Survey, forestry and mountain construction firms need to move loads to places that no truck reaches, and a helicopter is too dear for a few short lifts a day. They ask for a heavy-lift coaxial octocopter: a pilotless electric aircraft with eight arms, each with an upper and a lower rotor, that carries cargo on a sling. A small firm will build each one to order, about 20 a year, and agree equipment with the customer. It is a premium product: reliability and easy repair count for more than price.

Two people bring it from a hangar, make it ready on rough ground and fly it in wind and light rain. They must be able to arm and stop it from outside the rotors. The cargo must stay held if power fails, and must be releasable under full load, by remote command or by hand. After losing one rotor drive or one battery, the aircraft must still land under control with its cargo.

| Target or limit | Value |
|---|---|
| Cargo on the sling | 300 kg |
| Mass ready to fly, without cargo | 260 kg at most |
| Hover without cargo | 50 min |
| Hover with full cargo, a fifth of the energy kept back | 10 min |
| Landing pad, blades included | 6.1 m (20 ft) square |
| Hangar door, stowed with blades off | 3.2 m wide, 2.5 m high |
| Heaviest item carried by the crew | 35 kg |
| Touchdown without cargo | 0.4 m/s sink |
| Ground slope when stowed | 10° |
| Release after the command | within 1 s |
| Sling's master link | 16 mm bow |
| Air temperature | −10 to 45 °C |

## Design

**What 300 kg asks of each arm**

I estimate 327 kg without cargo, so 627 kg loaded. That is 6.15 kN of lift: 769 N an arm, 384 N a rotor. Loaded hover is at 2,230 rpm and the limit is 2,950 rpm, so full thrust is (2,950/2,230)² = 1.75 times hover, or 1.35 kN an arm. The cargo then pulls with 300 × 9.81 × 1.75 = 5.15 kN.

**Choices that shape the aircraft**

| Choice | Taken | Alternative | Why it loses |
|---|---|---|---|
| Rotor | 1.46 m, axes on a 2.0 m radius | 1.64 m on 2.23 m, filling the pad | ideal power falls 11%, but the fold's moment grows 25% |
| Arm | two 40 mm tubes, 115 mm apart | one 78 mm tube of equal wall and weight | about 270 MPa at the root, against 150 |
| Fold | upward | level | about 3.0 m wide when stowed, and on a slope the arms' own weight can swing them back |
| | | downward | a hinge 955 mm above ground puts the motor into the floor |
| Energy | four 30 kg packs | two of 60 kg | over the 35 kg limit |
| Supply | 88.8 V | 44.4 V | 2,400 A in loaded hover instead of 1,200 A |
| Release | beam resting on a sear | pin drawn from the link | 0.5 × 2.94 kN = 1.5 kN of pull at the link alone |

**Arms that fold against their own lift**

At the root block's mouth the moment is 1.35 kN × 1.365 m = 1.84 kN m. Over 115 mm this puts 16 kN into each tube, or 88 MPa on its 181 mm². Bending between the joints adds about 60 MPa. The tubes are bonded into sockets with 0.1 mm of glue line. Plastic seat rings and glass-epoxy bolt sleeves keep carbon off aluminium.

Folding upward has a price: lift tries to open the joint. The hinge is 100 mm above the arm's middle and the lock 100 mm below, so the lock holds 1.35 kN × 915 mm / 200 mm = 6.2 kN. A forked lever carries a roller into a groove centred on the lever's own pin, so the load cannot turn the lever. A sprung plunger latches it, a leaf spring throws an unlatched lever open, and a sensor reports the roller home.

The arm folds through 120°. Its mass centre then lies about 22° past upright, so it stays on its stop on a 10° slope; a second plunger pins it. A ledge on the inner half keeps the hinge pin from turning with its nut, so one spanner undoes it.

**Hub and landing frame**

Eight root blocks stand between two plates 182 mm apart, with bent shear webs between them. Each arm squeezes the deck and stretches the lower plate with about 10 kN. The deck is therefore 4 mm and propped by spacers against buckling, and the lower plate is 2.5 mm.

A leg stands under each arm root. Hollow rubber fenders under both skids should give 0.5 kN/mm together over 20 mm. At 0.4 m/s the energy is ½ × 327 × 0.4² = 26 J: 10 mm and 5 kN while the rotors still carry the weight, 18.5 mm and 9.2 kN if they are cut. With sideways drift as well, legs with a 1.5 mm wall, and rails and skids to match, would see about 485 MPa at their welds. Walls of 2.5 mm in legs and skids, 2 mm in rails and 4 mm in corner rails make every section at least 1.47 times as strong: about 330 MPa. The skids end 40 mm past the fenders, as longer free ends would bend in a nose-low touchdown. Thin S355 tube keeps its strength beside welds, where 6061-T6 loses most of its own.

**Letting go of 300 kg**

The link lies 27 mm from the beam's pivot and the nose 162 mm from it, so the sear takes a sixth: 490 N. The sear's face is centred on its shaft, and a spring holds it shut without power. Its tail is the hand release. A polyurethane buffer catches the beam.

The beam hangs from a 50 × 80 × 3 mm box across the hub. Supported only at its ends, it sees 5.15 kN × 1,082 mm / 4 = 1.39 kN m, or 86 MPa.

| Movement | Needs | Has |
|---|---|---|
| Rotor, loaded hover | 75 A × 88.8 V × 0.9 / 234 rad/s = 25.6 N m | 32 N m rated |
| Rotor, 2,950 rpm | 25.6 × 1.75 = 45 N m | 47 N m: about 4% in hand on an estimated current, so to be tested |
| Sear, cargo at 1 g | about 12 N m at friction 0.5 | 20 N m rated |
| Sear, cargo at 1.75 g | about 20 N m | 35 N m peak |
| Fold and lock | by hand | 12 mm hinge pin, 28 MPa in double shear |

The motors are direct-drive outrunners on two 6004 bearings, with no gearbox to service. Their stack is 43 mm long and holds 32 N m; one of 35 mm would hold 26, and the loss of one drive asks 29. The controllers are rated for the 150 A that this takes.

**Current, cables and stopping**

Four 70 Ah packs hold 24.9 kWh. Each feeds two copper rings through its own plug, fuse and contactor. Each motor has its own fuse and a 16 mm² pair inside its tube. At the fold the cables leave through rubber grips and pass the joint in free loops, so nothing slides or is pinched. I estimate a least bend radius of 28 mm for the 8 mm leads.

Two 12 V channels supply the safety board. Key, stop button or a separate radio receiver opens all contactors.

**Making twenty a year**

No piece justifies a costly tool at this volume.

| Pieces | Material | Process and what it asks |
|---|---|---|
| Deck, lower plate, hook cheeks | 7075-T6 | laser: flat outlines |
| Root blocks, fold halves, levers | 7075-T6 | milling: rounded inner corners |
| Tip housings, posts, motor bases, rotor caps | 6061-T6 | milling and turning: seats cut in few chuckings |
| Shear webs, canopy brackets | 5052-H32 | laser and bend: an alloy that bends cold |
| Landing frame | S355 | sawn and notched tube, jig-welded: vent holes |
| Load beam, sear, shafts, hinge and lock pins | 42CrMo4 | milling and turning, plated or coated |
| Busbars | copper | laser, tinned |
| Canopy | ASA | vacuum forming: a skirt leaning 8° |
| Cable grips, fenders | EPDM | pressed; extruded |

Bought parts include carbon tubes and propellers, motor kits, controllers, packs, contactors, hook servo and avionics.

**Building it and reaching inside**

The landing frame is welded and coated first. The lower plate with its root blocks goes on it, then the cross-member, hook, busbars and webs. Inner arms are bonded in place; outer arms are built aside and pinned on. Locks, cables and motors follow, then deck, packs, canopy and propellers.

In the field, four thumb screws free the canopy. Packs lift straight out of blind-mating plugs once their straps are off. With packs and cover sheets away, every power fuse is reached through the deck.

**Check against the brief**

| Target | Verdict |
|---|---|
| 300 kg cargo | calculated; to be tested |
| 260 kg ready to fly | **missed**: about 327 kg, of which packs are 120 kg |
| 50 min empty | **missed**: hover takes 106 kW × (327/627)^1.5 = 40 kW, so about 37 min to flat packs |
| 10 min loaded with reserve | 24.9 × 0.8 / 106 kW = 11.3 min; to be tested |
| 6.1 m pad | met: 5.46 m |
| 3.2 × 2.5 m door | met: 2.8 × 2.15 m, levers hanging open; the trolley may lift it by 0.35 m, but with the larger rotors' arms, 0.23 m longer, only by 0.35 − 0.23 × sin 120° = 0.15 m |
| 35 kg item | met: 30 kg pack |
| 0.4 m/s sink | to be tested; with the rotors cut early and sideways drift the welds see about 330 of 355 MPa. Nose-low, two of the eight legs may take all 9.2 kN: about 4 × 46 = 184 MPa without drift, but sideways drift on top of that may still overload the welds. That case has to be worked out before release, and legs and corner rails made stronger if they fail it |
| 10° slope, stowed | met: about 22° in hand on the level |
| Release within 1 s | sear clear in 24° / 72°/s = 0.33 s; to be tested |
| 16 mm link | met: 22 mm throat |
| Release by hand under full load | **missed**: 12 N m on a 110 mm tail asks about 110 N, but the tail can be reached only under the rotors. A sheathed pull cable, safe against snags, must let the crew do this clear of rotors and cargo; its path, its anchor above the tail and a link that parts when it snags have to be worked out |
| Cargo held if power fails | the sear's spring needs no power; to be tested in vibration |
| Arm and stop from outside the rotors | by the radio stop receiver; to be tested |
| Wind and light rain | to be tested |
| Two people, rough ground | not shown: the push on the loaded trolley and the force to unfold an arm have to be worked out |
| Reliability | not shown: arms, folds and hook need a fatigue calculation and an endurance test |
| One battery lost | 398 A a pack against 490 A lasting; to be tested |
| One drive lost | to be tested; as the opposite arm must ease off too, 14 rotors' worth of lift is left, and asks 25.6 × 16/14 = 29 N m of the 32 that the motors hold lasting. The 9% in hand is for the guessed efficiency |
| −10 to 45 °C | to be tested; packs must start below 30 °C, so on hot days they come from a cooler; how warm they must start at −10 °C is still to be worked out |
| Cost | not costed |

The motors have 25% of torque in hand in loaded hover. Propellers come off for transport, at four screws each. There are no wheels, so a trolley that jacks the aircraft up must be delivered with it, for the crew to bring it out of the hangar on. Larger rotors, which the pad allows, are the first step toward the missing hover time, and carbon plates toward the mass. But the rotors give 42 min at best and ask 36 N m of the motors instead of 32, and both plates weigh only about 14 kg. Would you accept 42 min and somewhat over 327 kg, or give up cargo for a lighter aircraft?

The model that follows doesn't have the release cable or the trolley yet, nor what 42 min would take: the larger rotors, with their motors, longer arms and folds fit for 25% more moment. It can't be released before you have chosen and the cable, the trolley and, for 42 min, these parts are in.

design.py (build123d, millimetres) builds the pieces and their assembly, and ends with product, the parts list, where each made piece names the folder of its shop programs. Its other words: bodies: what moves as one, the first standing still; joins: how the copies of a body hold; joints: a tree, each at 0 in the pose drawn; stops: copies that meet at the end of a range; springs: their two ends; cables: drawn only; order: each copy with the way it comes from, and how far; show: about six seconds of the product at work; yearly: how many are made in a year; spec: the ratings, loads, sizes and flows of such a product; drives: what moves each axis; tools: tool points with their payload; balances: it walks, flies, swims or balances; tolerances: datums, sizes and fits that matter, by piece. Part 1 of 4:

FILE: design.py
"""Heavy-lift cargo multirotor: eight folding twin-tube arms, sixteen rotors in coaxial pairs, 300 kg on a release hook."""
from functools import cache
from math import asin, atan2, copysign, cos, degrees, hypot, pi, radians, sin, sqrt, tan

from build123d import *


# ---- Skeleton. Arm coordinates: x outward, z up from midway between the two tubes.
ARMS = 8
ARM_STEP = 360 / ARMS
ARM_Z = 1055
ROTOR_R = 2000
FOLD_R = 1085
TUBE_Z = 57.5
TUBE_D = 40
TUBE_WALL = 1.5  # roll-wrapped carbon tube with an outer ply of glass
SOCKET_D = TUBE_D + 0.2  # 0.1 of glue line, which glass beads in the epoxy keep all round
SEAT_RING_BORE, SEAT_RING_T = 36, 1  # a plastic ring keeps each cut end of a tube off its aluminium seat
CABLE_BORE, CABLE_FLARE = 38, 2  # flared where the cables enter the root block
BOLT_IN = 25  # cross bolt from the seat at root and tip
BOLT_SLEEVE, BOLT_HOLE = (6.2, 7, 47), 7.1  # a glass-epoxy sleeve keeps each cross bolt off the carbon: bore, diameter, length

# ---- ISO metric screws: pitch, clearance hole, head diameter, key; locknuts: flats, hexagon height, full height
PITCH = {3: 0.5, 4: 0.7, 5: 0.8, 6: 1, 8: 1.25, 10: 1.5, 12: 1.75}
CLEAR = {3: 3.4, 4: 4.5, 5: 5.5, 6: 6.6, 8: 9}
HEAD = {3: (5.5, 2.5), 4: (7, 3), 5: (8.5, 4), 6: (10, 5), 8: (13, 6)}
NUT = {6: (10, 5.2, 7), 8: (13, 6.8, 9.2), 10: (16, 8.4, 11.4)}
CLINCH = {5: (6.4, 8.7, 2), 6: (8.7, 11, 4)}  # clinch nuts: hole, body, height
CLINCH_HOLE, STANDOFF_HOLE = CLINCH[5][0], 4.2

# ---- Centre frame
PLATE_T, DECK_T = 2.5, 4
ROOT_X0, ROOT_X1, ROOT_W, ROOT_H = 530, 635, 48, 91
ROOT_SEAT = 540  # the inner tubes bottom here
ROOT_WINDOW = (549, 628, 69, 8)  # from, to, height, corner
ROOT_SCREW_X, ROOT_SCREW_Y, ROOT_TAP = (541, 574, 626), 15, 12
DECK_Z, BELLY_Z = ROOT_H + DECK_T, -ROOT_H - PLATE_T
PLATE_LOBE = [(533, -46, 30), (ROOT_X1 + 2, -26, 5), (ROOT_X1 + 2, 26, 5), (533, 46, 30)]
DRAIN_R, DRAIN_D = 450, 4  # the lower plate is closed against spray but for its drains
DECK_PROPS = [(0, -235), (0, 235)]  # with these two spacers the deck buckles only at twice full thrust
DECK_WINDOW = [(150, -32, 15), (365, -105, 20), (365, 105, 20), (150, 32, 15)]
WEB_T, WEB_BEND_R, WEB_H, WEB_APOTHEM, WEB_END = 1.5, 1.5, 174, 497, 554
FLANGE_W, FLANGE_L, FLANGE_X, FLANGE_Y = 22.5, 260, 486, (-100, 0, 100)  # the webs' flanges and their screws
WEB_SCREW_Z, WEB_TAP = 20, 11
PANEL_HOLE, PANEL_PITCH, SWITCH_L = 22.5, 70, 45  # for 22 mm switches to IEC 60947-5-1 and for the lamps' leads; spare holes are plugged
SPACER_D, SPACER_TAP = 12, 16

# ---- Fold. Origin on the stop faces; the pin lies above the upper tube, the lock under the lower one.
FOLD_W, FOLD_BOSS, FOLD_PLATE, FOLD_CORNER = 50, 50, 12, 7
SLEEVE_D, SLEEVE_ROOT, SLEEVE_END, SLEEVE_FILLET = 45, 60, 150, 8
FOLD_SEAT, FOLD_BOLT_X = 34, 50  # where the tubes bottom, and their cross bolts
PORT_X, PORT_D, PORT_DEPTH = 20, 24, 14  # the cables leave by the side of each boss and pass the stop faces outside
GROOVE_D, GROOVE_Z, GROOVE_W = 27, 2, 2  # in each port, for the bead of its cable grip
GRIP_FLANGE, GRIP_T, GRIP_L, GRIP_NECK_D, GRIP_NECK_L = 28, 2, 6, 22, 9
GRIP_TIGHT, GRIP_SIGNAL_Y, GRIP_LOCK_Y = 0.3, 6, -6.5  # each cable has its own hole, so much smaller than itself
EAR_BAND, EAR_BITE = (0.6, 7), 0.4  # a stepless ear clamp on the neck closes the rubber on the cables
FOLD_TOP = TUBE_Z + FOLD_W / 2
FOLD_ANGLE = 120  # so far past upright that the arm's weight keeps it on its stop on a 10 degree slope
HINGE_Z, HINGE_D, KNUCKLE_R, NECK_R = 100, 12, 12, 5.5
TONGUE_W, EAR_FOOT, KNUCKLE_FOOT, KEEPER_FOOT, TONGUE_FOOT = 22, 34, 40, 49, 46
BUSH_D, BUSH_L, BUSH_FLANGE_D, BUSH_FLANGE_T = 15, 10, 20, 1.5
EAR_GAP = TONGUE_W + 2 * BUSH_FLANGE_T + 0.2
PIN_HEX, PIN_HEAD, PIN_THREAD = 19, 6, 17
LEDGE_T, LEDGE_OUT, LEDGE_H, LEDGE_GAP = 5, 3, 12, 0.1  # it stands beside a flat of the pin's head, so that the pin can't turn with its nut
RUN_FIT, PRESS_FIT = 0.08, 0.04  # half of the running fit goes to plating and to the bush closing in
LOCK_X, LOCK_Z, LOCK_ARM, LOCK_ANGLE = 24, -100, 48, 35  # lever's pin, and its reach to the roller
LOCK_PIN_D, LOCK_HEAD_D, LOCK_HEAD_T, LOCK_PIN_OUT = 10, 15, 2.5, 3.5
CLIP_GROOVE_D, CLIP_GROOVE_W = 8, 1.1  # groove for a DIN 6799 clip
ROLLER_D, ROLLER_X = 16, LOCK_X - LOCK_ARM
GROOVE_PLAY, SEAT_PLAY, SEAT_R = 0.2, 0.35, 8.05  # from the roller to the groove's flank and to its seat
STOP_SCREW_D, STOP_SCREW_L = 8, 20  # drawn flush; it is set out until the roller just snaps into its seat
LEVER_W, LEVER_H, LEVER_GAP, LEVER_CORNER = 38, 22, TONGUE_W + 0.4, 3
LEVER_BRIDGE, LEVER_END, LEVER_GRIP = -62, -135, 8
LEVER_TAIL = LEVER_CORNER + (-FOLD_TOP - LOCK_Z - LEVER_CORNER - (LEVER_H / 2 - LEVER_CORNER) * cos(radians(LOCK_ANGLE))) / sin(radians(LOCK_ANGLE))
CATCH_X, CATCH_HOLE = -42, 6.5  # the hole is so wide that the pin never takes the roller's load
CATCH, STOW = (8, 7, 5, 6), (12, 10, 8, 8)  # indexing plungers of the lever and of the folded arm: thread, its length, pin, lift
CATCH_LIFT, STOW_LIFT, PIN_IN = CATCH[3], STOW[3], 4
STOW_SPOT, STOW_HOLE = (28, -3), 8.5  # in the knuckle, from the hinge
RAMP_DEPTH, RAMP_ANGLE, STOW_RAMP_X = PIN_IN + 0.5, 30, 20  # ramps push both plungers back, so that they click in
KICK_T, KICK_W, KICK_R, KICK_BASE, KICK_TIP, KICK_ANGLE, KICK_FREE = 0.6, 30, 2.5, 15, 6, 24, 15  # leaf that throws an unlatched lever open
KICK_SCREWS = [(LEVER_END + 8, y) for y in (-8, 8)]
LOCK_SENSOR, LOCK_SENSOR_Z, LOCK_SENSOR_PITCH, LOCK_SENSOR_TAP = (20, 30, 6), -77, 10, 8  # it sees the head of the roller's pin

# ---- Arm tip. Origin where the rotor axis meets the upper tube's axis; the lower one is the same, turned over.
COLLAR_L, COLLAR_D, COLLAR_GAP, COLLAR_WEB, COLLAR_FILLET, COLLAR_SCREW_Z = 47, 48, 1, 9, 6.5, 24
TIP_L, TIP_W, TIP_TOP, TIP_BOTTOM, TIP_ROUND = 232, 48, 30, -24, 6
TIP_SEAT, TIP_BULKHEAD = -162, 4
TIP_FLANGE_W, TIP_FLANGE_T, TIP_PAD_T, TIP_NOSE_D, TIP_BLEND = 68, 5, 12, 62, 10
TROUGH_W, TROUGH_NECK, TROUGH_FLOOR, TROUGH_CORNER = 42, 38, -21, 8
TIP_RELIEF = 6  # the trough runs on so deep over the socket, to save weight
POST_D, POST_BORE, POST_PILOT_D, POST_PILOT_L, POST_PCD, POST_TAP = 50, 26, 30, 2, 39, 12
POST_L = 2 * (TUBE_Z + TIP_BOTTOM)
ESC_X0, ESC_X1, ESC_W, ESC_BODY, ESC_FIN, ESC_EAR = -230, -84, 66, 12, 12, 3
ESC_SCREWS = [(x, y) for x in (ESC_X0 + 8, ESC_X1 - 8) for y in (-29, 29)]
ESC_TERMINALS, ESC_PLUG_DEPTH, SUPPLY_PLUG_L, PHASE_PLUG_L, PHASE_Z = (-116, -100), 8, 26, 16, 4
ARM_LEAD_D, ARM_LEAD_Y, ARM_LEAD_Z, SIGNAL_D, SIGNAL_Z, THIN_D = 8, 4.5, 9.5, 5, -10, 3  # the leads pass the cross bolts on one side and the signal cable on the other

# ---- Motor. Origin under its base.
MOTOR_D, MOTOR_H = 150, 94
MOTOR_PILOT_D, MOTOR_PILOT_L, MOTOR_PCD, MOTOR_TAP, PILOT_FIT = 53, 4, 72, 14, 0.1
BASE_T, BASE_FLOOR, BASE_VENT_R, BASE_VENT_W, BASE_VENT_ARC = 3, 5, 62, 14, 20
STATOR_D, STATOR_BORE, STATOR_Z0, STATOR_Z1, STATOR_SHOULDER_D = 136, 100, 21, 64, 104  # a stack of 43 holds 32 N m, enough with one drive lost
STATOR_SLOTS, WINDING_END, POLES = 36, 7, 42
BASE_POCKET = (25, 47.8, 5, 7.5)  # inner and outer radius, spoke, corner
BASE_DRAIN_D, BASE_DRAIN_ANGLE = 9, 22
BEARING_BORE, BEARING_D, BEARING_W, BEARING_INNER_D, BEARING_SHOULDER = 20, 42, 12, 27, 37  # 6004 to ISO 15
BEARING_SEAT = BEARING_D - 0.02  # N7, so that the warm aluminium keeps its grip
BEARING_Z = (10, STATOR_Z1 - BEARING_W)
BEARING_SPACER = (BEARING_BORE + 0.3, BEARING_INNER_D - 1, BEARING_Z[1] - BEARING_Z[0] - BEARING_W)  # the nut clamps it between the inner rings; of the base's alloy, so that heat adds no preload
END_CAP_W = 7
RING_Z0, RING_Z1, RING_BORE, MAGNET_BORE = 16, 79, 145, 137
CAP_Z0, CAP_RIM, CAP_CROWN, CAP_BOSS_D, CAP_HUB_D = 75, 81, 85, 56, 26
CAP_WINDOW = (31, 66, 8, 5.5)  # inner and outer radius, spoke, corner
SHAFT_Z0, SHAFT_BORE, SHAFT_HEAD_D, SHAFT_HEAD_T, SHAFT_PILOT_L = -1, 12, 26, 3, 10
SHAFT_NUT_H = 9.6  # GUK 20 x 1
GLUE_FIT = 0.06

# ---- Propeller: radius, chord, blade angle, thickness, rise. The lower ones are of the other hand, so that each pair's torques cancel.
PROP_HUB_D, PROP_HUB_T, PROP_PCD = 64, 22, 40
BLADE = [(19, 42, 0, 18, 0), (60, 40, 4, 17, 0), (105, 46, 14, 15, 0), (160, 76, 24, 12, 0), (225, 88, 22, 10, 0), (320, 80, 16, 8, 2),
         (430, 65, 12, 6.5, 5), (540, 50, 10, 5, 9), (640, 37, 8, 3.5, 14), (700, 26, 7, 2.5, 18), (730, 12, 7, 1.5, 21)]
CLAMP_D, CLAMP_T = 58, 4
INSERT_D, INSERT_PITCH, INSERT_L, INSERT_SUNK = 10, 1.25, 10, 0.5  # the hub screws come out for the road: they run in steel inserts, whose locking thread is their thread lock

# ---- Landing frame. Its own coordinates: y along the skids, z up from the floor.
GEAR_TURN = -ARM_STEP / 2
LEG_R, LEG_D, RAIL_D, SKID_D = 600, 25, 20, 30
LEG_WALL, RAIL_WALL, CORNER_WALL, SKID_WALL = 2.5, 2, 4, 2.5  # S355: the welds see 16 MPa standing, and 330 in a 9.2 kN touchdown, rotors cut, with the worst drift at a friction of 0.5
SKID_L, SKID_CAP_D, SKID_CAP_L = 1280, 35, 40  # the ends reach past the fenders only by their caps, so that a nose-low touchdown can't bend them
# A hollow rubber fender lies under each skid, from leg to leg. The pair gives 0.5 kN a mm over 20 mm: a sink of 0.5 m/s takes 13 mm and 2 g.
FENDER_D, FENDER_WALL, FENDER_H, FENDER_SADDLE, FENDER_L = 28, 4, 30, (24, 5), 1200  # 60 Shore A; the saddle's width and depth
SKID_Z, RING_Z, CROSS_Z = FENDER_H + SKID_D / 2, 475, 155
LEG_PLATE_L, LEG_PLATE_T = 72, 4
NOTCH_BACK, VENT_D = 6, 3
LEG_TOP = ARM_Z + BELLY_Z - LEG_PLATE_T
LEG_FAR, LEG_NEAR = LEG_R * cos(radians(GEAR_TURN)), LEG_R * sin(radians(-GEAR_TURN))
LEG_LEAN = degrees(atan2(LEG_FAR - LEG_NEAR, LEG_TOP - SKID_Z))

# ---- Canopy: height above its rim, wing reach, wing half length, hood half width, nose, tail
CANOPY_Z, CANOPY_T = 104, 2.9  # wall of a 3.5 sheet, thinned by the draw
CANOPY = [(0, 660, 520, 392, 785, 660), (42, 654, 511, 383, 779, 654), (84, 648, 502, 374, 773, 648), (115, 612, 455, 358, 732, 575), (138, 545, 394, 345, 657, 530),
          (165, 440, 312, 338, 560, 478), (193, 348, 238, 312, 440, 388), (217, 240, 165, 218, 295, 258), (232, 140, 96, 126, 172, 150), (236, 50, 34, 45, 61, 53), (236, 0, 0, 0, 0, 0)]
CANOPY_CORNER = 0.3  # share of each edge that goes into the rounding
SKIRT_LEAN = degrees(atan2(CANOPY[0][1] - CANOPY[1][1], CANOPY[1][0]))
CANOPY_SCREW_Z, CANOPY_HOLE = 26, 7
BRACKET_T, BRACKET_W, BRACKET_X0, BRACKET_TOP = 3, 52, 562, 40

# ---- Packs and deck equipment
PACK_W, PACK_L, PACK_H, PACK_X, PACK_Y = 250, 360, 165, 175, 195
PACK_LUGS, PACK_LUG_T, PACK_LUG_HOLE = [(60, -PACK_Y), (-85, PACK_Y), (85, PACK_Y)], 6, 11  # the lugs drop over guide pins, which screw the deck to its spacers
GUIDE_D, GUIDE_H, GUIDE_CONE, GUIDE_THREAD = 10, 42, 10, 12  # they hold a pack in line from 10 mm before its tongue meets the plug
PLUG_Y, PLUG_W, PLUG_H, PLUG_DEPTH, PLUG_TONGUE = 212, 56, 60, 22, (44, 40)  # the plug stands on the deck: a pack is set down into it and lifted out, and no lead moves
PLUG_FLANGE, PLUG_SCREWS, PLUG_HOLE, LEAD_D, LEAD_X, MONITOR_Y = (100, 12), [(-39, 0), (39, 0)], 50, 18, 9.5, 16
STRAP_W, STRAP_T, STRAP_Y, PACK_ROUND = 38, 1.5, 40, 12  # a strap runs over each pack between two loops on the deck, and holds it down with 1.9 times its pull
LOOP_X, LOOP_D, LOOP_H, LOOP_BEND, CABLE_HOLE = 160, 8, 18, 6, 20
COVER_T, COVER_RIVETS, RIVET_D = 1, [(x, s * y) for x, y in ((368, 28), (16, 330)) for s in (-1, 1)], 5  # two insulating sheets shut the deck's windows over the busbars
COVER = [(335, 18, 5), (384, 18, 5), (384, 50, 10), (303, 245, 10), (303, 378, 10), (6, 378, 5), (6, 285, 5), (24, 270, 5), (24, 100, 5), (42, 85, 5)]
PILOT_TRAY, PILOT_TRAY_T, DAMPER_H = (76, 140), 4, 15  # 0.42 kg on four gel mounts rings at 16 Hz upright and 9 Hz sideways, under the rotors' 25 to 100 Hz
DAMPERS = [(x, y) for x in (-29, 29) for y in (-60, 60)]
PILOT_SCREWS = [(x, y) for x in (-16, 16) for y in (-40, 40)]
ANTENNA_Y, RADIO_X, RECEIVER_X, COAX_Y, RADIO, RECEIVER = 455, -420, 420, 75, (60, 100, 24), (50, 70, 20)
DECK_CABLES = [(-10, 110), (-10, -110), (-350, 0), (350, 0), *[(x, y) for x in (RADIO_X, RECEIVER_X) for y in (-COAX_Y, COAX_Y)]]
DIPOLES, DIPOLE_L, DIPOLE_THREAD = [(x, y) for x in (-330, 330) for y in (-235, 235)], 165, (10, 0.75, 12)  # radio and stop receiver each have one on either side, under the frame
UNIT_SCREWS = [(0, -25), (0, 25)]  # the two M5 holes of each boxed unit

# ---- Power distribution between the plates; heights are from the lower plate's top
BUS_T, BUS_W, LUG_T, LUG_L, LUG_BARREL = 3, 25, 3, 45, 20
PLUS_R, PLUS_H, MINUS_R, MINUS_H = 205, 40, 160, 60
PLUS_TAP_Y, MINUS_TAP_Y, PLUS_POST_Y, MINUS_POST_Y = 45, 25, 65, 47  # each motor has its own tap on each ring
BRANCH_SPAN, ARM_LUG_L, ARM_LUG_BARREL = 40, 30, 11  # each motor's fuse and lugs
FEED_ANGLES = (67.5, 112.5, 247.5, 292.5)
CONTACTOR_R, CONTACTOR_SPAN, FUSE_SPAN, FUSE_T, FUSE_ACCESS = 290, 90, 60, 2, 16  # every fuse's screws are reached through the deck
FEED_R = CONTACTOR_R + CONTACTOR_SPAN / 2 + FUSE_SPAN
MINUS_FEED_R = MINUS_R / cos(radians(ARM_STEP / 2))
UNIT_R, CONVERTER_ANGLES, RADAR_ANGLE, CAMERA_ANGLE, PANEL_ANGLE, MASTER_ANGLE = 340, (22.5, 202.5), 157.5, 337.5, 157.5, 202.5
BOARD_R, BOARD_SIDE, BOARD_T, BOARD_H, BOARD_SCREW, BOARD_PLUG_R, CAN_PORT_Y, PAIR_PORT_Y = 85, 44, 1.6, 20, 48, 82, 13, 5.5
SERVO_HOLE_R, BELLY_HOLE_R = 115, 265
BOARD_PORTS = {"autopilot A": (14, 38), "autopilot B": (-14, -38), "autopilot C": (-12, 38), "radar": (-58, 16), "radio": (-58, 28), "camera": (-54, -35),
               "left lamp": (-7, -60), "right lamp": (7, -60), "receiver A": (57, 7), "receiver B": (-57, -7), "key and stop A": (55, -4), "key and stop B": (-55, 4)}

# ---- Lamps
LAMP_X, LAMP_Y, LAMP_D, LAMP_H, LAMP_BAR_T = 185, -500, 112, 128, 4
LAMP_SCREWS, LAMP_BAR_RELIEF = [(-20, -8), (20, -8)], 12
LAMP_BAR = [(-112, -376, 10), (-245, -470, 30), (-245, -548, 25), (-125, -548, 25), (-100, -528, 20)]

# ---- Cross-member and hook. The hook's origin is in the bow of the sling's link; x runs along the cross-member, y up.
BEAM_W, BEAM_H, BEAM_WALL, BEAM_END, BEAM_ACCESS = 50, 80, 3, 556, 13
HOOK_DROP, HOOK_ANGLE, HOOK_T = 44, 75, 12
HOOK_Z = BELLY_Z - BEAM_H - HOOK_DROP
LINK_R, THROAT_W = 8, 22  # the throat takes the 16 mm bow of a one-tonne master link
HOOK_PIVOT, HUB_R, HOOK_DEPTH, NOSE_R = (-27, 0), 18, 24, 5  # the load opens the beam, and lays a sixth of itself on the sear
SEAR_AT, SEAR_R, SEAR_ANGLE = (135, 12), 30, 24  # the sear's face is centred on its shaft, so that the load cannot turn it
SEAR_EDGE, SEAR_BACK, SEAR_RAMP, SEAR_TAIL, TAIL_DEPTH = -9, 4, 24, (110, -30), 16  # the face's two ends in degrees, the latching ramp's length, the hand release
NOSE = (SEAR_AT[0], SEAR_AT[1] - SEAR_R + NOSE_R)
HOOK_LIFT = degrees((SEAR_R - HUB_R - 2 * NOSE_R) / (NOSE[0] - HOOK_PIVOT[0]))
SPRING_AT, SPRING_D, SPRING_WIRE, SPRING_COILS, SPRING_FREE = (34, -4), 14, 1.6, 9, 46  # its seat, from the sear's shaft; it shuts the sear with 1.1 N m
SPRING_L = HOOK_DROP - SEAR_AT[1] - SPRING_AT[1]
HOOK_SHAFT_D, HOOK_BUSH_D, HOOK_COLLAR_D, SERVO_SLOT, TANG_L = 20, 24, 30, 10, 14
TANG_W = SERVO_SLOT - 0.15  # goes into the servo's slot with its plating, at the limits of both
KEY_W, KEY_L, KEY_SEAT, KEY_WAY = 6, 12, 3.5, 3.3  # square-ended key to DIN 6885; its way is so wide that the sear opens without the servo
CHEEK_T, CHEEK_HOLE, CHEEK_SLEEVE_D, CHEEK_HUNG = 5, 8.5, 16, [(-45, 74), (145, 74)]
BUFFER_BORE, BUFFER_D, BUFFER_L = 17, 50, BEAM_W  # an elastomer spring to ISO 10069-1, on a sleeve between the cheeks, catches the beam when a loaded sling flings it open
CHEEK_WINDOW = [(-22, 74, 10), (-8, 30, 10), (74, 0, 10), (74, 74, 10)]
GUARD_BARS, GUARD_END = [(190, -40), (248, -54)], 268  # the cheeks and two bars fence in the sear's tail, which only a finger from the end reaches
HOOK_SENSORS, HOOK_SENSOR, HOOK_SENSOR_GAP = [(140, -30), (108, -13)], (8, 1, 40), 1.5  # one loses the sear's toe at 4 of its 9 degrees, the other sees the beam shut
SERVO_SCREWS = [(x, y) for x in (-45, 8) for y in (-26, 26)]
SENSOR_X = -175

UP = (Align.CENTER, Align.CENTER, Align.MIN)
DOWN = (Align.CENTER, Align.CENTER, Align.MAX)


# ================================================================ sketches and features that several pieces share
def polar(r, angle):
    return r * cos(radians(angle)), r * sin(radians(angle))


def turned(x, y, angle):
    return polar(hypot(x, y), degrees(atan2(y, x)) + angle)


def circle_of(pcd, count=4, first=45):
    return [polar(pcd / 2, first + 360 * k / count) for k in range(count)]


def outline(corners):
    """A face through corners (x, y) or (x, y, radius)."""
    spots, ends = [Vector(*c[:2]) for c in corners], []
    for k, (corner, spot) in enumerate(zip(corners, spots)):
        back, on = (spots[k - 1] - spot).normalized(), (spots[(k + 1) % len(spots)] - spot).normalized()
        r, half = corner[2] if len(corner) > 2 else 0, radians(back.get_angle(on)) / 2
        ends.append((spot + back * (r / tan(half)), spot + (back + on).normalized() * (r / sin(half) - r), spot + on * (r / tan(half))) if r else (spot,))
    edges = []
    for here, ahead in zip(ends, ends[1:] + ends[:1]):
        edges += [Edge.make_three_point_arc(*here)] if len(here) == 3 else []
        edges += [Edge.make_line(here[-1], ahead[0])] if (here[-1] - ahead[0]).length > 1e-6 else []
    face = Face(Wire(edges))
    return face if face.normal_at().Z > 0 else -face


def both_sides(half):
    """Corners of one half, and their mirror image across the y axis."""
    return half + [(-c[0], *c[1:]) for c in reversed(half)]


def all_round(corners, count=ARMS, first=0):
    return [(*turned(*c[:2], first + 360 * k / count), *c[2:]) for k in range(count) for c in corners]


@cache
def sector(inner, outer, spoke, corner, count):
    """One of count windows between parallel spokes, centred on +x."""
    with BuildSketch() as window:
        Circle(outer)
        Circle(inner, mode=Mode.SUBTRACT)
        apex = spoke / 2 / sin(pi / count)
        add(outline([(apex, 0), *[(apex + 2 * outer * cos(pi / count), s * 2 * outer * sin(pi / count)) for s in (-1, 1)]]), mode=Mode.INTERSECT)
        fillet(window.vertices(), corner)
    return window.face()


def profile(corners):
    """A half section (radius, z) to revolve about z."""
    return Plane.XZ * outline(corners)


def across(face, width, y=0):
    """A side view (x, z), placed so that extruding it by width along +y centres it on y."""
    return Pos(0, y - width / 2, 0) * (Plane.XZ * face)


def drilled(d, depth):
    """A hole from z = 0 down."""
    Cylinder(d / 2, depth, align=DOWN, mode=Mode.SUBTRACT)


def tapped(d, depth):
    """A blind thread from z = 0 down, with three pitches of tap drill under it."""
    drilled(d, depth)
    drilled(d - PITCH[d], depth + 3 * PITCH[d])


def female(d, depth, spots, way=(0, 0, 1)):
    """The tapped holes of a bought unit, for product."""
    return [{"male": False, "d": d, "pitch": PITCH[d], "from": list(s), "to": list(Vector(s) + Vector(way) * depth)} for s in spots]


def socket_profile(mouth, seat, end, flare=0):
    """Half section along x of a tube socket with its lead-in, and of the cable way behind it."""
    way, r = (1 if seat > mouth else -1), SOCKET_D / 2
    cable_way = [(seat, CABLE_BORE / 2), (end - way * flare, CABLE_BORE / 2)] + [(end, CABLE_BORE / 2 + flare)] * bool(flare)
    return outline([(mouth, 0), (mouth, r + 0.5), (mouth + way * 0.5, r), (seat, r), *cable_way, (end, 0)])


def sheet_section(points, t, r):
    """The section of a bent sheet whose outside runs through points, turning left."""
    spots = [Vector(*p) for p in points]
    normals = [Vector(0, 0, 1).cross((b - a).normalized()) for a, b in zip(spots, spots[1:])]
    inner = [spots[0] + normals[0] * t, *[p + (m + n) * (t / (1 + m.dot(n))) for p, m, n in zip(spots[1:], normals, normals[1:])], spots[-1] + normals[-1] * t]
    side = lambda line, radius: [(p.X, p.Y, radius * (0 < k < len(line) - 1)) for k, p in enumerate(line)]
    return outline(side(spots, r + t) + side(inner, r)[::-1])


# ================================================================ centre frame
def root_screws(xs=ROOT_SCREW_X):
    return [(x, y) for x in xs for y in (-ROOT_SCREW_Y, ROOT_SCREW_Y)]


PACKS = [(x, y, 0 if y > 0 else 180) for x, y in ((PACK_X, PACK_Y), (-PACK_X, PACK_Y), (-PACK_X, -PACK_Y), (PACK_X, -PACK_Y))]


def by_packs(spots):
    """Where spots, given about a pack, lie on the deck for all four."""
    return [(x + u * (1 if y > 0 else -1), y + v * (1 if y > 0 else -1)) for x, y, _ in PACKS for u, v in spots]


PACK_PINS, PLUGS, LOOPS = by_packs(PACK_LUGS), by_packs([(0, PLUG_Y)]), by_packs([(-LOOP_X, STRAP_Y), (LOOP_X, STRAP_Y)])
DECK_UNIT_SCREWS = [(u + x, v + y) for u, v in [(RADIO_X, 0), (RECEIVER_X, 0), *LOOPS] for x, y in UNIT_SCREWS] + by_packs([(x, PLUG_Y + y) for x, y in PLUG_SCREWS])
RIVETS = all_round(COVER_RIVETS, 2)
SPACERS = PACK_PINS + DECK_PROPS
FLANGE_SCREWS = all_round([(FLANGE_X, y) for y in FLANGE_Y], first=ARM_STEP / 2)
BEAM_SPACERS = [s for s in SPACERS if s[1] == 0]
LAMP_SPACERS = [s for s in PACK_PINS if s[1] < 0 and abs(s[0]) < PACK_X]
PLUS_TAPS, MINUS_TAPS, FUSE_POSTS = (all_round([(r, y), (r, -y)]) for r, y in ((PLUS_R, PLUS_TAP_Y), (MINUS_R, MINUS_TAP_Y), (PLUS_R + BRANCH_SPAN, PLUS_TAP_Y)))
PLUS_POSTS, MINUS_POSTS = (all_round([(r, y), (r, -y)], 2) for r, y in ((PLUS_R, PLUS_POST_Y), (MINUS_R, MINUS_POST_Y)))
PLUS_FEEDS, MINUS_FEEDS = [polar(FEED_R, a) for a in FEED_ANGLES], [polar(MINUS_FEED_R, a) for a in FEED_ANGLES]
UNIT_PLACES = [(CONTACTOR_R, a) for a in FEED_ANGLES] + [(UNIT_R, a) for a in (*CONVERTER_ANGLES, RADAR_ANGLE, CAMERA_ANGLE)]
BELLY_CABLES = [polar(SERVO_HOLE_R, CAMERA_ANGLE), polar(BELLY_HOLE_R, CAMERA_ANGLE), polar(BELLY_HOLE_R, RADAR_ANGLE)]
BOARD_SCREWS = [(x, y) for x in (-BOARD_SCREW, BOARD_SCREW) for y in (-BOARD_SCREW, BOARD_SCREW)]


def holes(d, spots):
    with Locations(*spots):
        Circle(d / 2, mode=Mode.SUBTRACT)


def make_lower_plate():
    with BuildPart() as part:
        with BuildSketch():
            add(outline(all_round(PLATE_LOBE)))
            holes(DRAIN_D, all_round([(DRAIN_R, 0)]))
            holes(CLEAR[6], all_round(root_screws()) + SPACERS + FUSE_POSTS)
            holes(CLEAR[5] + 0.5, FLANGE_SCREWS)
            holes(CLEAR[8], PLUS_POSTS + MINUS_POSTS + PLUS_FEEDS + MINUS_FEEDS)
            holes(CLEAR[5], [turned(r + x, y, a) for r, a in UNIT_PLACES for x, y in UNIT_SCREWS])
            holes(STANDOFF_HOLE, BOARD_SCREWS)
            holes(CABLE_HOLE, BELLY_CABLES)
            holes(DIPOLE_THREAD[0] + 0.5, DIPOLES)
        extrude(amount=PLATE_T)
    return part.part


def make_deck():
    with BuildPart() as part:
        with BuildSketch():
            add(outline(all_round(PLATE_LOBE)))
            with PolarLocations(0, ARMS, ARM_STEP / 2):
                add(outline(DECK_WINDOW), mode=Mode.SUBTRACT)
            holes(CLEAR[6], all_round(root_screws()) + SPACERS + [(0, -ANTENNA_Y), (0, ANTENNA_Y)])
            holes(PLUG_HOLE, PLUGS)
            holes(CABLE_HOLE, DECK_CABLES)
            holes(FUSE_ACCESS, PLUS_FEEDS)
            holes(CLEAR[5], DECK_UNIT_SCREWS)
            holes(RIVET_D, RIVETS)
            holes(CLEAR[5] + 0.5, FLANGE_SCREWS)
            holes(CLEAR[4], DAMPERS)
        extrude(amount=DECK_T)
    return part.part


def make_bus_cover():
    """It lies under two packs, and comes off only when they are away and its rivets are prised out; its holes let it grow with heat."""
    with BuildPart() as part:
        with BuildSketch():
            add(outline(COVER + [(x, -y, r) for x, y, r in reversed(COVER)]))
            holes(RIVET_D + 2, COVER_RIVETS)
            holes(GUIDE_D + 2, [(x, y) for x, y in BEAM_SPACERS if x > 0])
        extrude(amount=COVER_T)
    return part.part


def root_window():
    x0, x1, height, r = ROOT_WINDOW
    return outline([(x0, -height / 2, r), (x1, -height / 2, r), (x1, height / 2, r), (x0, height / 2, r)])


def make_root_block():
    with BuildPart() as part:
        with Locations(((ROOT_X0 + ROOT_X1) / 2, 0, 0)):
            Box(ROOT_X1 - ROOT_X0, ROOT_W, 2 * ROOT_H)
        extrude(across(root_window(), ROOT_W), ROOT_W, dir=(0, 1, 0), mode=Mode.SUBTRACT)
        for s in (1, -1):
            revolve(Pos(0, 0, s * TUBE_Z) * socket_profile(ROOT_X1, ROOT_SEAT, ROOT_X0, CABLE_FLARE), Axis((0, 0, s * TUBE_Z), (1, 0, 0)), mode=Mode.SUBTRACT)
            with Locations(Pos(ROOT_SEAT + BOLT_IN, ROOT_W / 2, s * TUBE_Z) * Rot(-90, 0, 0)):
                drilled(BOLT_HOLE, ROOT_W)
            with Locations(*[Pos(x, y, s * ROOT_H) * Rot(90 - 90 * s, 0, 0) for x, y in root_screws()]):
                tapped(6, ROOT_TAP)
            with Locations(*[Pos(ROOT_SCREW_X[0], s * ROOT_W / 2, z) * Rot(-90 * s, 0, 0) for z in (-WEB_SCREW_Z, WEB_SCREW_Z)]):
                tapped(5, WEB_TAP)
    return part.part


def web_line():
    """The web's inner side from one root block to the next, turned so that it stands square to +x."""
    half = radians(ARM_STEP / 2)
    corner = (WEB_APOTHEM - ROOT_W / 2 * sin(half)) / cos(half)
    low = [turned(x, ROOT_W / 2, -ARM_STEP / 2) for x in (WEB_END, corner)]
    return [(x, -y) for x, y in low] + low[::-1]


def web_screws():
    return [Rot(0, 0, -s * ARM_STEP / 2) * Pos(ROOT_SCREW_X[0], s * (ROOT_W / 2 + WEB_T), z) * Rot(-90 * s, 0, 0) for s in (1, -1) for z in (-WEB_SCREW_Z, WEB_SCREW_Z)]


def web_channel():
    """The outside of the web and its two flanges, in (x, z)."""
    x = WEB_APOTHEM + WEB_T
    return [(x - FLANGE_W, -ROOT_H), (x, -ROOT_H), (x, ROOT_H), (x - FLANGE_W, ROOT_H)]


def flange_holes(side):
    """The screws' places on the upper (1) or lower (-1) flange, z toward its plate."""
    return [Pos(FLANGE_X, y, side * ROOT_H) * Rot(90 - 90 * side, 0, 0) for y in FLANGE_Y]


def make_shear_web():
    with BuildPart() as part:
        extrude(sheet_section(web_line(), WEB_T, WEB_BEND_R), WEB_H / 2, both=True)
        extrude(across(sheet_section(web_channel(), WEB_T, WEB_BEND_R), FLANGE_L), FLANGE_L, dir=(0, 1, 0))
        with Locations(*flange_holes(1), *flange_holes(-1)):
            drilled(CLINCH_HOLE, WEB_T)
        with Locations(*web_screws()):
            drilled(CLEAR[5] + 0.5, WEB_T)
        with Locations(*[Pos(WEB_APOTHEM + WEB_T, y, 0) * Rot(0, 90, 0) for y in (-PANEL_PITCH / 2, PANEL_PITCH / 2)]):
            drilled(PANEL_HOLE, WEB_T)
    return part.part


def make_spacer():
    with BuildPart() as part:
        Cylinder(SPACER_D / 2, 2 * ROOT_H)
        with Locations(Pos(0, 0, ROOT_H), Pos(0, 0, -ROOT_H) * Rot(180, 0, 0)):
            tapped(6, SPACER_TAP)
    return part.part


# ================================================================ arms and folds
INNER_X, OUTER_X = ROOT_SEAT + SEAT_RING_T, FOLD_R + FOLD_SEAT + SEAT_RING_T
INNER_L, OUTER_L = FOLD_R - FOLD_SEAT - SEAT_RING_T - INNER_X, ROTOR_R + TIP_SEAT - SEAT_RING_T - OUTER_X
CROSS_BOLTS = [(ROOT_SEAT + BOLT_IN, ROOT_W), (FOLD_R - FOLD_BOLT_X, FOLD_W), (FOLD_R + FOLD_BOLT_X, FOLD_W), (ROTOR_R + TIP_SEAT - BOLT_IN, TIP_W)]


def arm_tube(length, bolts):
    """Bought cut to length; once it is bonded, it is drilled through the sockets' cross holes, and the bolts' sleeves are bonded in over the cut edges."""
    with BuildPart() as part:
        with BuildSketch(Plane.YZ):
            Circle(TUBE_D / 2)
            Circle(TUBE_D / 2 - TUBE_WALL, mode=Mode.SUBTRACT)
        extrude(amount=length)
        with Locations(*[Pos(x, TUBE_D / 2, 0) * Rot(-90, 0, 0) for x in bolts]):
            drilled(BOLT_HOLE, TUBE_D)
    return part.part


def make_inner_tube():
    return arm_tube(INNER_L, [x - INNER_X for x, _ in CROSS_BOLTS[:2]])


def make_outer_tube():
    return arm_tube(OUTER_L, [x - OUTER_X for x, _ in CROSS_BOLTS[2:]])


def make_seat_ring():
    with BuildPart() as part:
        with BuildSketch():
            Circle(TUBE_D / 2)
            Circle(SEAT_RING_BORE / 2, mode=Mode.SUBTRACT)
        extrude(amount=SEAT_RING_T)
    return part.part


def sleeve_outline(way):
    """Half section of a sleeve and of the cone that runs out into its square boss; way is -1 for the inner half, 1 for the outer."""
    r = SLEEVE_D / 2
    return [(way * x, *rest) for x, *rest in ((0, 0), (SLEEVE_END, 0), (SLEEVE_END, r), (SLEEVE_ROOT, r, SLEEVE_FILLET), (SLEEVE_ROOT - FOLD_W + r, FOLD_W), (0, FOLD_W))]


def fold_bridge(way):
    """Side view of the plate between the two bosses."""
    half = [(0, TUBE_Z), (FOLD_BOSS / 2, TUBE_Z), (FOLD_BOSS / 2, TUBE_Z - FOLD_W / 2), (FOLD_PLATE, TUBE_Z - FOLD_W / 2, FOLD_CORNER)]
    return outline([(way * x, s * z, *c) for s in (1, -1) for x, z, *c in half[::s]])


def foot(way, reach, z):
    """The corners with which a lug's back runs out into its boss, and its root inside the boss."""
    root = z * (1 - 2 / FOLD_TOP)
    return [(way * reach, z, NECK_R), (way * (reach + NECK_R), z), (way * (reach + NECK_R), root), (0, root)]


def knuckle():
    """Side view of the outer half's knuckle: a round eye on a neck, and behind it the land for the stow pin's hole."""
    neck, top = HINGE_Z - sqrt((KNUCKLE_R + NECK_R) ** 2 - NECK_R ** 2), HINGE_Z + KNUCKLE_R
    with BuildSketch() as side:
        add(outline([*foot(1, KNUCKLE_FOOT, FOLD_TOP), (0, neck), (-NECK_R, neck), (0, HINGE_Z), (0, top), (KNUCKLE_FOOT, top, 9)]))
        with Locations((0, HINGE_Z)):
            Circle(KNUCKLE_R)
        holes(2 * NECK_R, [(-NECK_R, neck)])
    return side.face()


def folded(x, z):
    """Where a spot of the outer half, measured from the hinge, stands when the arm is folded."""
    x, z = turned(x, z, FOLD_ANGLE)
    return x, HINGE_Z + z


def fold_ear():
    """The inner half's knuckle, with the nose on which the folded arm rests and the boss of the stow plunger."""
    under, neck, (x, z) = FOLD_TOP - HINGE_Z, HINGE_Z - KNUCKLE_R, STOW_SPOT
    return outline([*foot(-1, EAR_FOOT, FOLD_TOP), (0, neck, NECK_R), (14, neck, 7), (*folded(6, under), 10), (*folded(x - 1, under), 3),
                    (*folded(x + 11, z - 7), 8), (*folded(x + 11, z + 11), 11)])


def ramp(x0, x1, side, z, inward):
    """The wedge that a ramp takes off a lug's edge at height z; side is that of the lug's face, inward the way from the edge into the lug."""
    y, run = side * TONGUE_W / 2, RAMP_DEPTH / tan(radians(RAMP_ANGLE))
    extrude(Plane.YZ.offset(x0) * outline([(y, z), (y - side * RAMP_DEPTH, z), (y, z + inward * run)]), x1 - x0, dir=(1, 0, 0), mode=Mode.SUBTRACT)


def ports(way):
    """The cable ports of a half, z out of the boss: the upper tube's on one side, the lower tube's on the other."""
    return [Pos(way * PORT_X, s * FOLD_W / 2, s * TUBE_Z) * Rot(-90 * s, 0, 0) for s in (1, -1)]


SENSOR_SCREWS = [(ROLLER_X + s * LOCK_SENSOR_PITCH / 2, -FOLD_W / 2, LOCK_SENSOR_Z) for s in (-1, 1)]
KEEPER_RAMP = (-KEEPER_FOOT - 2, ROLLER_X - ROLLER_D / 2, 1, LOCK_Z - KNUCKLE_R, 1)
KNUCKLE_RAMP = (STOW_RAMP_X, KNUCKLE_FOOT + 2, -1, HINGE_Z + KNUCKLE_R, -1)
RAMP_RUNOUT = 1  # the cutter's point runs so far outside the edge


def fold_keeper():
    """The lug under the inner half. Its groove's flank is centred on the lever's pin, and ends in a shallow seat in which the load holds the roller."""
    r, back, bottom = ROLLER_D / 2 + GROOVE_PLAY, ROLLER_X - ROLLER_D / 2 - SEAT_PLAY, LOCK_Z - KNUCKLE_R
    mouth = (LOCK_X - sqrt((LOCK_ARM - r) ** 2 - KNUCKLE_R ** 2), bottom)
    with BuildSketch() as groove:
        with BuildLine():
            Polyline((ROLLER_X + r, LOCK_Z), (back, LOCK_Z), (back, bottom), mouth)
            RadiusArc(mouth, (ROLLER_X + r, LOCK_Z), LOCK_ARM - r)
        make_face()
        with Locations((ROLLER_X, LOCK_Z)):
            SlotOverall(ROLLER_D + 2 * SEAT_PLAY, 2 * SEAT_R)
    with BuildSketch() as side:
        add(outline([*foot(-1, KEEPER_FOOT, -FOLD_TOP), (0, bottom), (-KEEPER_FOOT, bottom)]))
        add(groove.sketch, mode=Mode.SUBTRACT)
        fillet(side.vertices().group_by(Axis.Y)[0], 2)
    return side.face()


def lock_tongue():
    return outline([*foot(1, TONGUE_FOOT, -FOLD_TOP), (0, -FOLD_TOP), (LOCK_X - 13, LOCK_Z - KNUCKLE_R, 10), (LOCK_X + 13, LOCK_Z - KNUCKLE_R, 10)])


def fold_half(way):
    """What both halves share: two square bosses on a plate, each with a round sleeve, a tube socket, a cross hole and a cable port."""
    with BuildPart() as tube_end:
        revolve(Rot(45, 0, 0) * outline(sleeve_outline(way)), Axis.X)
        Box(2 * SLEEVE_END, FOLD_W, FOLD_W, mode=Mode.INTERSECT)
    with BuildPart() as part:
        extrude(across(fold_bridge(way), FOLD_W), FOLD_W, dir=(0, 1, 0))
        for z in (TUBE_Z, -TUBE_Z):
            add(Pos(0, 0, z) * tube_end.part)
            revolve(Pos(0, 0, z) * socket_profile(way * SLEEVE_END, way * FOLD_SEAT, 0), Axis((0, 0, z), (1, 0, 0)), mode=Mode.SUBTRACT)
            with Locations(Pos(way * FOLD_BOLT_X, FOLD_W / 2, z) * Rot(-90, 0, 0)):
                drilled(BOLT_HOLE, FOLD_W)
        with Locations(*ports(way)):
            drilled(PORT_D, PORT_DEPTH)
            with Locations((0, 0, -GROOVE_Z)):
                drilled(GROOVE_D, GROOVE_W)
    return part.part

def make_inner_fold():
    ear = (FOLD_W - EAR_GAP) / 2
    with BuildPart() as part:
        add(fold_half(-1))
        for s in (1, -1):
            extrude(across(fold_ear(), ear, s * (EAR_GAP + ear) / 2), ear, dir=(0, 1, 0))
        extrude(across(fold_keeper(), TONGUE_W), TONGUE_W, dir=(0, 1, 0))
        with Locations((-PIN_HEX / 2 - LEDGE_GAP, 1 - FOLD_W / 2, HINGE_Z)):
            Box(LEDGE_T, LEDGE_OUT + 1, LEDGE_H, align=(Align.MAX, Align.MAX, Align.CENTER))
        with Locations(Pos(0, FOLD_W / 2, HINGE_Z) * Rot(-90, 0, 0)):
            drilled(HINGE_D, FOLD_W)
        with Locations(Pos(CATCH_X, FOLD_W / 2, LOCK_Z) * Rot(-90, 0, 0)):
            drilled(CATCH_HOLE, FOLD_W)
        ramp(*KEEPER_RAMP)
        x, z = folded(*STOW_SPOT)
        with Locations(Pos(x, -FOLD_W / 2, z) * Rot(90, 0, 0)):
            drilled(STOW[0], ear)
        with Locations(*[Pos(spot) * Rot(90, 0, 0) for spot in SENSOR_SCREWS]):
            tapped(3, LOCK_SENSOR_TAP)
        with Locations(Rot(0, 90, 0)):
            drilled(STOP_SCREW_D, FOLD_PLATE)
    return part.part


def make_outer_fold():
    with BuildPart() as part:
        add(fold_half(1))
        for side in (knuckle(), lock_tongue()):
            extrude(across(side, TONGUE_W), TONGUE_W, dir=(0, 1, 0))
        with Locations(Pos(0, FOLD_W / 2, HINGE_Z) * Rot(-90, 0, 0)):
            drilled(BUSH_D, FOLD_W)
        with Locations(Pos(STOW_SPOT[0], FOLD_W / 2, HINGE_Z + STOW_SPOT[1]) * Rot(-90, 0, 0)):
            drilled(STOW_HOLE, FOLD_W)
        ramp(*KNUCKLE_RAMP)
        runout = RAMP_RUNOUT + RAMP_DEPTH / tan(radians(RAMP_ANGLE))
        with Locations(Pos(STOW_RAMP_X, -TONGUE_W / 2, HINGE_Z + KNUCKLE_R + RAMP_RUNOUT) * Rot(-90, 0, 0)):
            Cone(runout, 0, runout * tan(radians(RAMP_ANGLE)), align=UP, mode=Mode.SUBTRACT)
        with Locations(Pos(LOCK_X, FOLD_W / 2, LOCK_Z) * Rot(-90, 0, 0)):
            drilled(LOCK_PIN_D, FOLD_W)
    return part.part


def bush_section(bore, seat, length, flange, thick):
    """Half section of a flanged bush that is pressed in toward +z; z = 0 under the flange."""
    r, s = bore / 2, (seat + PRESS_FIT) / 2
    return [(r + 0.3, length), (s - 0.4, length), (s, length - 0.4), (s, 0), (flange / 2, 0), (flange / 2, -thick), (r, -thick), (r, length - 0.3)]


HINGE_BUSH = (HINGE_D, BUSH_D, BUSH_L, BUSH_FLANGE_D, BUSH_FLANGE_T)
HOOK_BUSH = (HOOK_SHAFT_D, HOOK_BUSH_D, CHEEK_T, HOOK_COLLAR_D, (BEAM_W - HOOK_T) / 2 - 0.5)


def make_hinge_bush():
    with BuildPart() as part:
        revolve(profile(bush_section(*HINGE_BUSH)), Axis.Z)
    return part.part


def hinge_pin_section():
    r, shank = (HINGE_D - RUN_FIT) / 2, FOLD_W - 0.5
    end = shank + PIN_THREAD
    return [(0, end), (4, end), (5, end - 1), (5, shank + 3), (4, shank + 3), (4, shank), (r - 0.5, shank), (r, shank - 0.5), (r, 0), (0, 0)]


def make_hinge_pin():
    with BuildPart() as part:
        with BuildSketch():
            RegularPolygon(PIN_HEX / 2, 6, major_radius=False)
        extrude(amount=-PIN_HEAD)
        revolve(profile(hinge_pin_section()), Axis.Z)
    return part.part


GRIP_Z = LOCK_Z - LEVER_H / 2 + LEVER_GRIP


def lever_side():
    low, high = LOCK_Z - LEVER_H / 2, LOCK_Z + LEVER_H / 2
    return outline([(LOCK_X + LEVER_TAIL, low, LEVER_CORNER), (LOCK_X + LEVER_TAIL, high, LEVER_CORNER), (LEVER_BRIDGE, high, 8),
                    (LEVER_BRIDGE - 22, low + LEVER_GRIP, 15), (LEVER_END, low + LEVER_GRIP, 1), (LEVER_END, low, LEVER_CORNER)])


def lever_slot():
    back, y, out = -FOLD_BOSS - 7, LEVER_GAP / 2, LOCK_X + LEVER_TAIL + 20
    return outline([(back, -y, 5.5), (out, -y), (out, y), (back, y, 5.5)])


def make_lock_lever():
    with BuildPart() as part:
        extrude(across(lever_side(), LEVER_W), LEVER_W, dir=(0, 1, 0))
        extrude(Pos(0, 0, LOCK_Z) * lever_slot(), LEVER_H, both=True, mode=Mode.SUBTRACT)
        with Locations(*[Pos(x, LEVER_W / 2, LOCK_Z) * Rot(-90, 0, 0) for x in (LOCK_X, ROLLER_X)]):
            drilled(LOCK_PIN_D, LEVER_W)
        with Locations(Pos(CATCH_X, LEVER_W / 2, LOCK_Z) * Rot(-90, 0, 0)):
            drilled(CATCH[0], LEVER_W / 2)
        with Locations(*[(x, y, GRIP_Z) for x, y in KICK_SCREWS]):
            drilled(4, LEVER_GRIP)
    return part.part


def kick_line():
    """The leaf's underside in (x, z) as far as its crest's corner, which lies so high that the rounded crest touches the lower sleeve."""
    slope = radians(KICK_ANGLE)
    x, crest = LEVER_END + 1 + KICK_BASE, -TUBE_Z - SLEEVE_D / 2 - KICK_T - KICK_R + KICK_R / cos(slope)
    return [(LEVER_END + 1, GRIP_Z), (x, GRIP_Z), (x + (crest - GRIP_Z) / tan(slope), crest)]


def make_lever_spring():
    """As it sits with the lever shut: it presses on the lower sleeve with 25 N, and throws a lever that has not latched 9 degrees open."""
    (x0, z0), (x1, _), (x2, z2) = kick_line()
    (dx, dz), (nx, nz), mitre = polar(KICK_TIP, -KICK_ANGLE), polar(KICK_T, 90 - KICK_ANGLE), KICK_T * tan(radians(KICK_ANGLE / 2))
    section = outline([(x0, z0), (x1, z0, KICK_R + KICK_T), (x2, z2, KICK_R), (x2 + dx, z2 + dz), (x2 + dx + nx, z2 + dz + nz),
                       (x2, z2 + KICK_T / cos(radians(KICK_ANGLE)), KICK_R + KICK_T), (x1 - mitre, z0 + KICK_T, KICK_R), (x0, z0 + KICK_T)])
    with BuildPart() as part:
        extrude(across(section, KICK_W), KICK_W, dir=(0, 1, 0))
        with Locations(*[(x, y, GRIP_Z + KICK_T) for x, y in KICK_SCREWS]):
            drilled(CLEAR[4], KICK_T)
    return part.part


def sleeve_section(bore, d, length):
    return [(bore / 2, length), (d / 2 - 0.5, length), (d / 2, length - 0.5), (d / 2, 0), (bore / 2, 0)]


ROLLER = (LOCK_PIN_D, ROLLER_D, TONGUE_W)
CHEEK_SLEEVE, BEAM_PIN = (CHEEK_HOLE, CHEEK_SLEEVE_D - 0.1, BEAM_W), (CHEEK_HOLE, HOOK_SHAFT_D - RUN_FIT, BEAM_W)


def make_lock_roller():
    with BuildPart() as part:
        revolve(profile(sleeve_section(*ROLLER)), Axis.Z)
    return part.part


CLIP_Z = LEVER_W + 0.2


def make_lock_pin():
    r, end = (LOCK_PIN_D - RUN_FIT) / 2, LEVER_W + LOCK_PIN_OUT
    groove = [(r, CLIP_Z + CLIP_GROOVE_W), (CLIP_GROOVE_D / 2, CLIP_Z + CLIP_GROOVE_W), (CLIP_GROOVE_D / 2, CLIP_Z), (r, CLIP_Z)]
    with BuildPart() as part:
        revolve(profile([(0, end), (r - 0.5, end), (r, end - 0.5), *groove, (r, 0), (LOCK_HEAD_D / 2, 0), (LOCK_HEAD_D / 2, -LOCK_HEAD_T), (0, -LOCK_HEAD_T)]), Axis.Z)
    return part.part


GRIP_TOP = GRIP_T + GRIP_NECK_L
GRIP_HOLES = [(-ARM_LEAD_Y, 0, ARM_LEAD_D), (ARM_LEAD_Y, 0, ARM_LEAD_D), (0, GRIP_SIGNAL_Y, SIGNAL_D)]


def cable_grip(cables):
    """A rubber plug that seals a port and holds its cables: its bead snaps into the port's groove, and a clamp closes its neck. z = 0 on the boss."""
    seat, bead, neck, top = PORT_D / 2 + 0.2, GROOVE_D / 2 - 0.3, GRIP_NECK_D / 2, -GROOVE_Z
    section = [(0, -GRIP_L), (seat - 1, -GRIP_L), (seat, 1 - GRIP_L), (seat, top - GROOVE_W), (bead, top - GROOVE_W / 3), (bead, top), (seat, top), (seat, 0),
               (GRIP_FLANGE / 2, 0), (GRIP_FLANGE / 2, GRIP_T, 0.5), (neck, GRIP_T, 0.5), (neck, GRIP_TOP, 0.5), (0, GRIP_TOP)]
    with BuildPart() as part:
        revolve(profile(section), Axis.Z)
        for x, y, d in cables:
            with Locations((x, y, GRIP_TOP)):
                drilled(d - GRIP_TIGHT, GRIP_TOP + GRIP_L)
    return part.part


def make_cable_grip():
    return cable_grip(GRIP_HOLES)


def make_sensor_grip():
    """With a fourth hole, for the lock sensor's lead."""
    return cable_grip(GRIP_HOLES + [(0, GRIP_LOCK_Y, THIN_D)])


@cache
def collar_section():
    """One half, in (y, z)."""
    with BuildSketch() as section:
        with Locations((0, TUBE_Z), (0, -TUBE_Z)):
            Circle(COLLAR_D / 2)
        Rectangle(2 * COLLAR_WEB, 2 * TUBE_Z)
        fillet([v for v in section.vertices() if abs(v.X - COLLAR_WEB) < 1e-6], COLLAR_FILLET)
        holes(TUBE_D, [(0, TUBE_Z), (0, -TUBE_Z)])
        split(bisect_by=Plane.YZ.offset(COLLAR_GAP / 2))
    return section.face()


def make_collar_half():
    with BuildPart() as part:
        extrude(Plane.YZ * collar_section(), COLLAR_L / 2, both=True)
        for z, d in ((COLLAR_SCREW_Z, CLEAR[6]), (-COLLAR_SCREW_Z, 6)):
            with Locations(Pos(0, COLLAR_WEB, z) * Rot(-90, 0, 0)):
                drilled(d, COLLAR_WEB)
    return part.part


def keyhole(x0, width, d, blend, corner=0):
    """A bar from x0 that ends in a circle about the origin."""
    with BuildSketch() as plan:
        Circle(d / 2)
        add(outline([(x0, -width / 2, corner), (0, -width / 2), (0, width / 2), (x0, width / 2, corner)]))
        fillet([v for v in plan.vertices() if -d / 2 < v.X < -1], blend)
    return plan.face()


def tip_body():
    return keyhole(-TIP_L, TIP_W, TIP_NOSE_D, TIP_BLEND)


def tip_trough():
    """It narrows between the motor's screws."""
    x0, x1, y = TIP_SEAT + TIP_BULKHEAD, -MOTOR_PILOT_D / 2, TROUGH_W / 2
    with BuildSketch() as plan:
        add(keyhole(x0 / 2, TROUGH_NECK, MOTOR_PILOT_D, 3))
        add(outline([(x, v, TROUGH_CORNER) for x, v in ((x0, -y), (x1, -y), (x1, y), (x0, y))]))
    return plan.face()


def tip_relief():
    x0, x1, y = 8 - TIP_L, TIP_SEAT + 3 * TROUGH_CORNER, TROUGH_NECK / 2
    return outline([(x, v, TROUGH_CORNER) for x, v in ((x0, -y), (x1, -y), (x1, y), (x0, y))])


def tip_flange():
    y = TIP_FLANGE_W / 2
    return outline([(-TIP_L, -y), (y, -y, 8), (y, y, 8), (-TIP_L, y)])


def tip_pad():
    y, w = TIP_FLANGE_W / 2, TIP_W / 2
    half = [(y, y, 8), (-y, y, 5), (-y - 2 * (y - w), w, TIP_BLEND), (-TIP_L, w)]
    return outline(half + [(c[0], -c[1], *c[2:]) for c in reversed(half)])


def make_tip_housing():
    with BuildPart() as part:
        extrude(Pos(0, 0, TIP_BOTTOM) * tip_body(), TIP_TOP - TIP_BOTTOM, dir=(0, 0, 1))
        fillet([e for e in part.edges().group_by(Axis.Z)[0] if e.center().X > 1 - TIP_L], TIP_ROUND)
        extrude(Pos(0, 0, TIP_TOP) * tip_pad(), TIP_PAD_T, dir=(0, 0, -1))
        extrude(Pos(0, 0, TIP_TOP) * tip_flange(), TIP_FLANGE_T, dir=(0, 0, -1))
        extrude(Pos(0, 0, TIP_TOP) * tip_trough(), TIP_TOP - TROUGH_FLOOR, dir=(0, 0, -1), mode=Mode.SUBTRACT)
        extrude(Pos(0, 0, TIP_TOP) * tip_relief(), TIP_RELIEF, dir=(0, 0, -1), mode=Mode.SUBTRACT)
        revolve(socket_profile(-TIP_L, TIP_SEAT, TIP_SEAT + TIP_BULKHEAD + TROUGH_CORNER), Axis.X, mode=Mode.SUBTRACT)
        with Locations(Pos(TIP_SEAT - BOLT_IN, TIP_W / 2, 0) * Rot(-90, 0, 0)):
            drilled(BOLT_HOLE, TIP_W)
        with Locations((0, 0, TROUGH_FLOOR)):
            drilled(POST_PILOT_D, TROUGH_FLOOR - TIP_BOTTOM)
            with Locations(*circle_of(POST_PCD)):
                drilled(CLEAR[5], TROUGH_FLOOR - TIP_BOTTOM)
        with Locations((0, 0, TIP_TOP)):
            with Locations(*circle_of(MOTOR_PCD)):
                tapped(6, MOTOR_TAP)
            with Locations(*ESC_SCREWS):
                drilled(4, TIP_FLANGE_T)
    return part.part


def post_section():
    top, pilot = POST_L / 2, (POST_PILOT_D - PILOT_FIT) / 2
    return [(POST_BORE / 2, top + POST_PILOT_L), (pilot - 0.4, top + POST_PILOT_L), (pilot, top + POST_PILOT_L - 0.4), (pilot, top), (POST_D / 2, top)]


def make_tip_post():
    with BuildPart() as part:
        revolve(profile(post_section() + [(r, -z) for r, z in reversed(post_section())]), Axis.Z)
        with Locations(Pos(0, 0, POST_L / 2), Pos(0, 0, -POST_L / 2) * Rot(180, 0, 0)):
            with Locations(*circle_of(POST_PCD)):
                tapped(5, POST_TAP)
    return part.part


# ================================================================ motor and propeller
def base_vent():
    with BuildSketch() as vent:
        with BuildLine(mode=Mode.PRIVATE) as middle:
            CenterArc((0, 0), BASE_VENT_R, -BASE_VENT_ARC / 2, BASE_VENT_ARC)
        SlotArc(middle.edge(), BASE_VENT_W)
    return vent.face()


def base_drains():
    return [polar(MOTOR_PCD / 2, 45 + 90 * k + s * BASE_DRAIN_ANGLE) for k in range(4) for s in (-1, 1)]


def base_outside():
    """Half section from the drum's top down to the flange's rim."""
    seat = (STATOR_BORE - GLUE_FIT) / 2
    return [(seat - 0.5, STATOR_Z1), (seat, STATOR_Z1 - 0.5), (seat, STATOR_Z0), (STATOR_SHOULDER_D / 2, STATOR_Z0), (STATOR_SHOULDER_D / 2, BASE_T), (MOTOR_D / 2, BASE_T)]
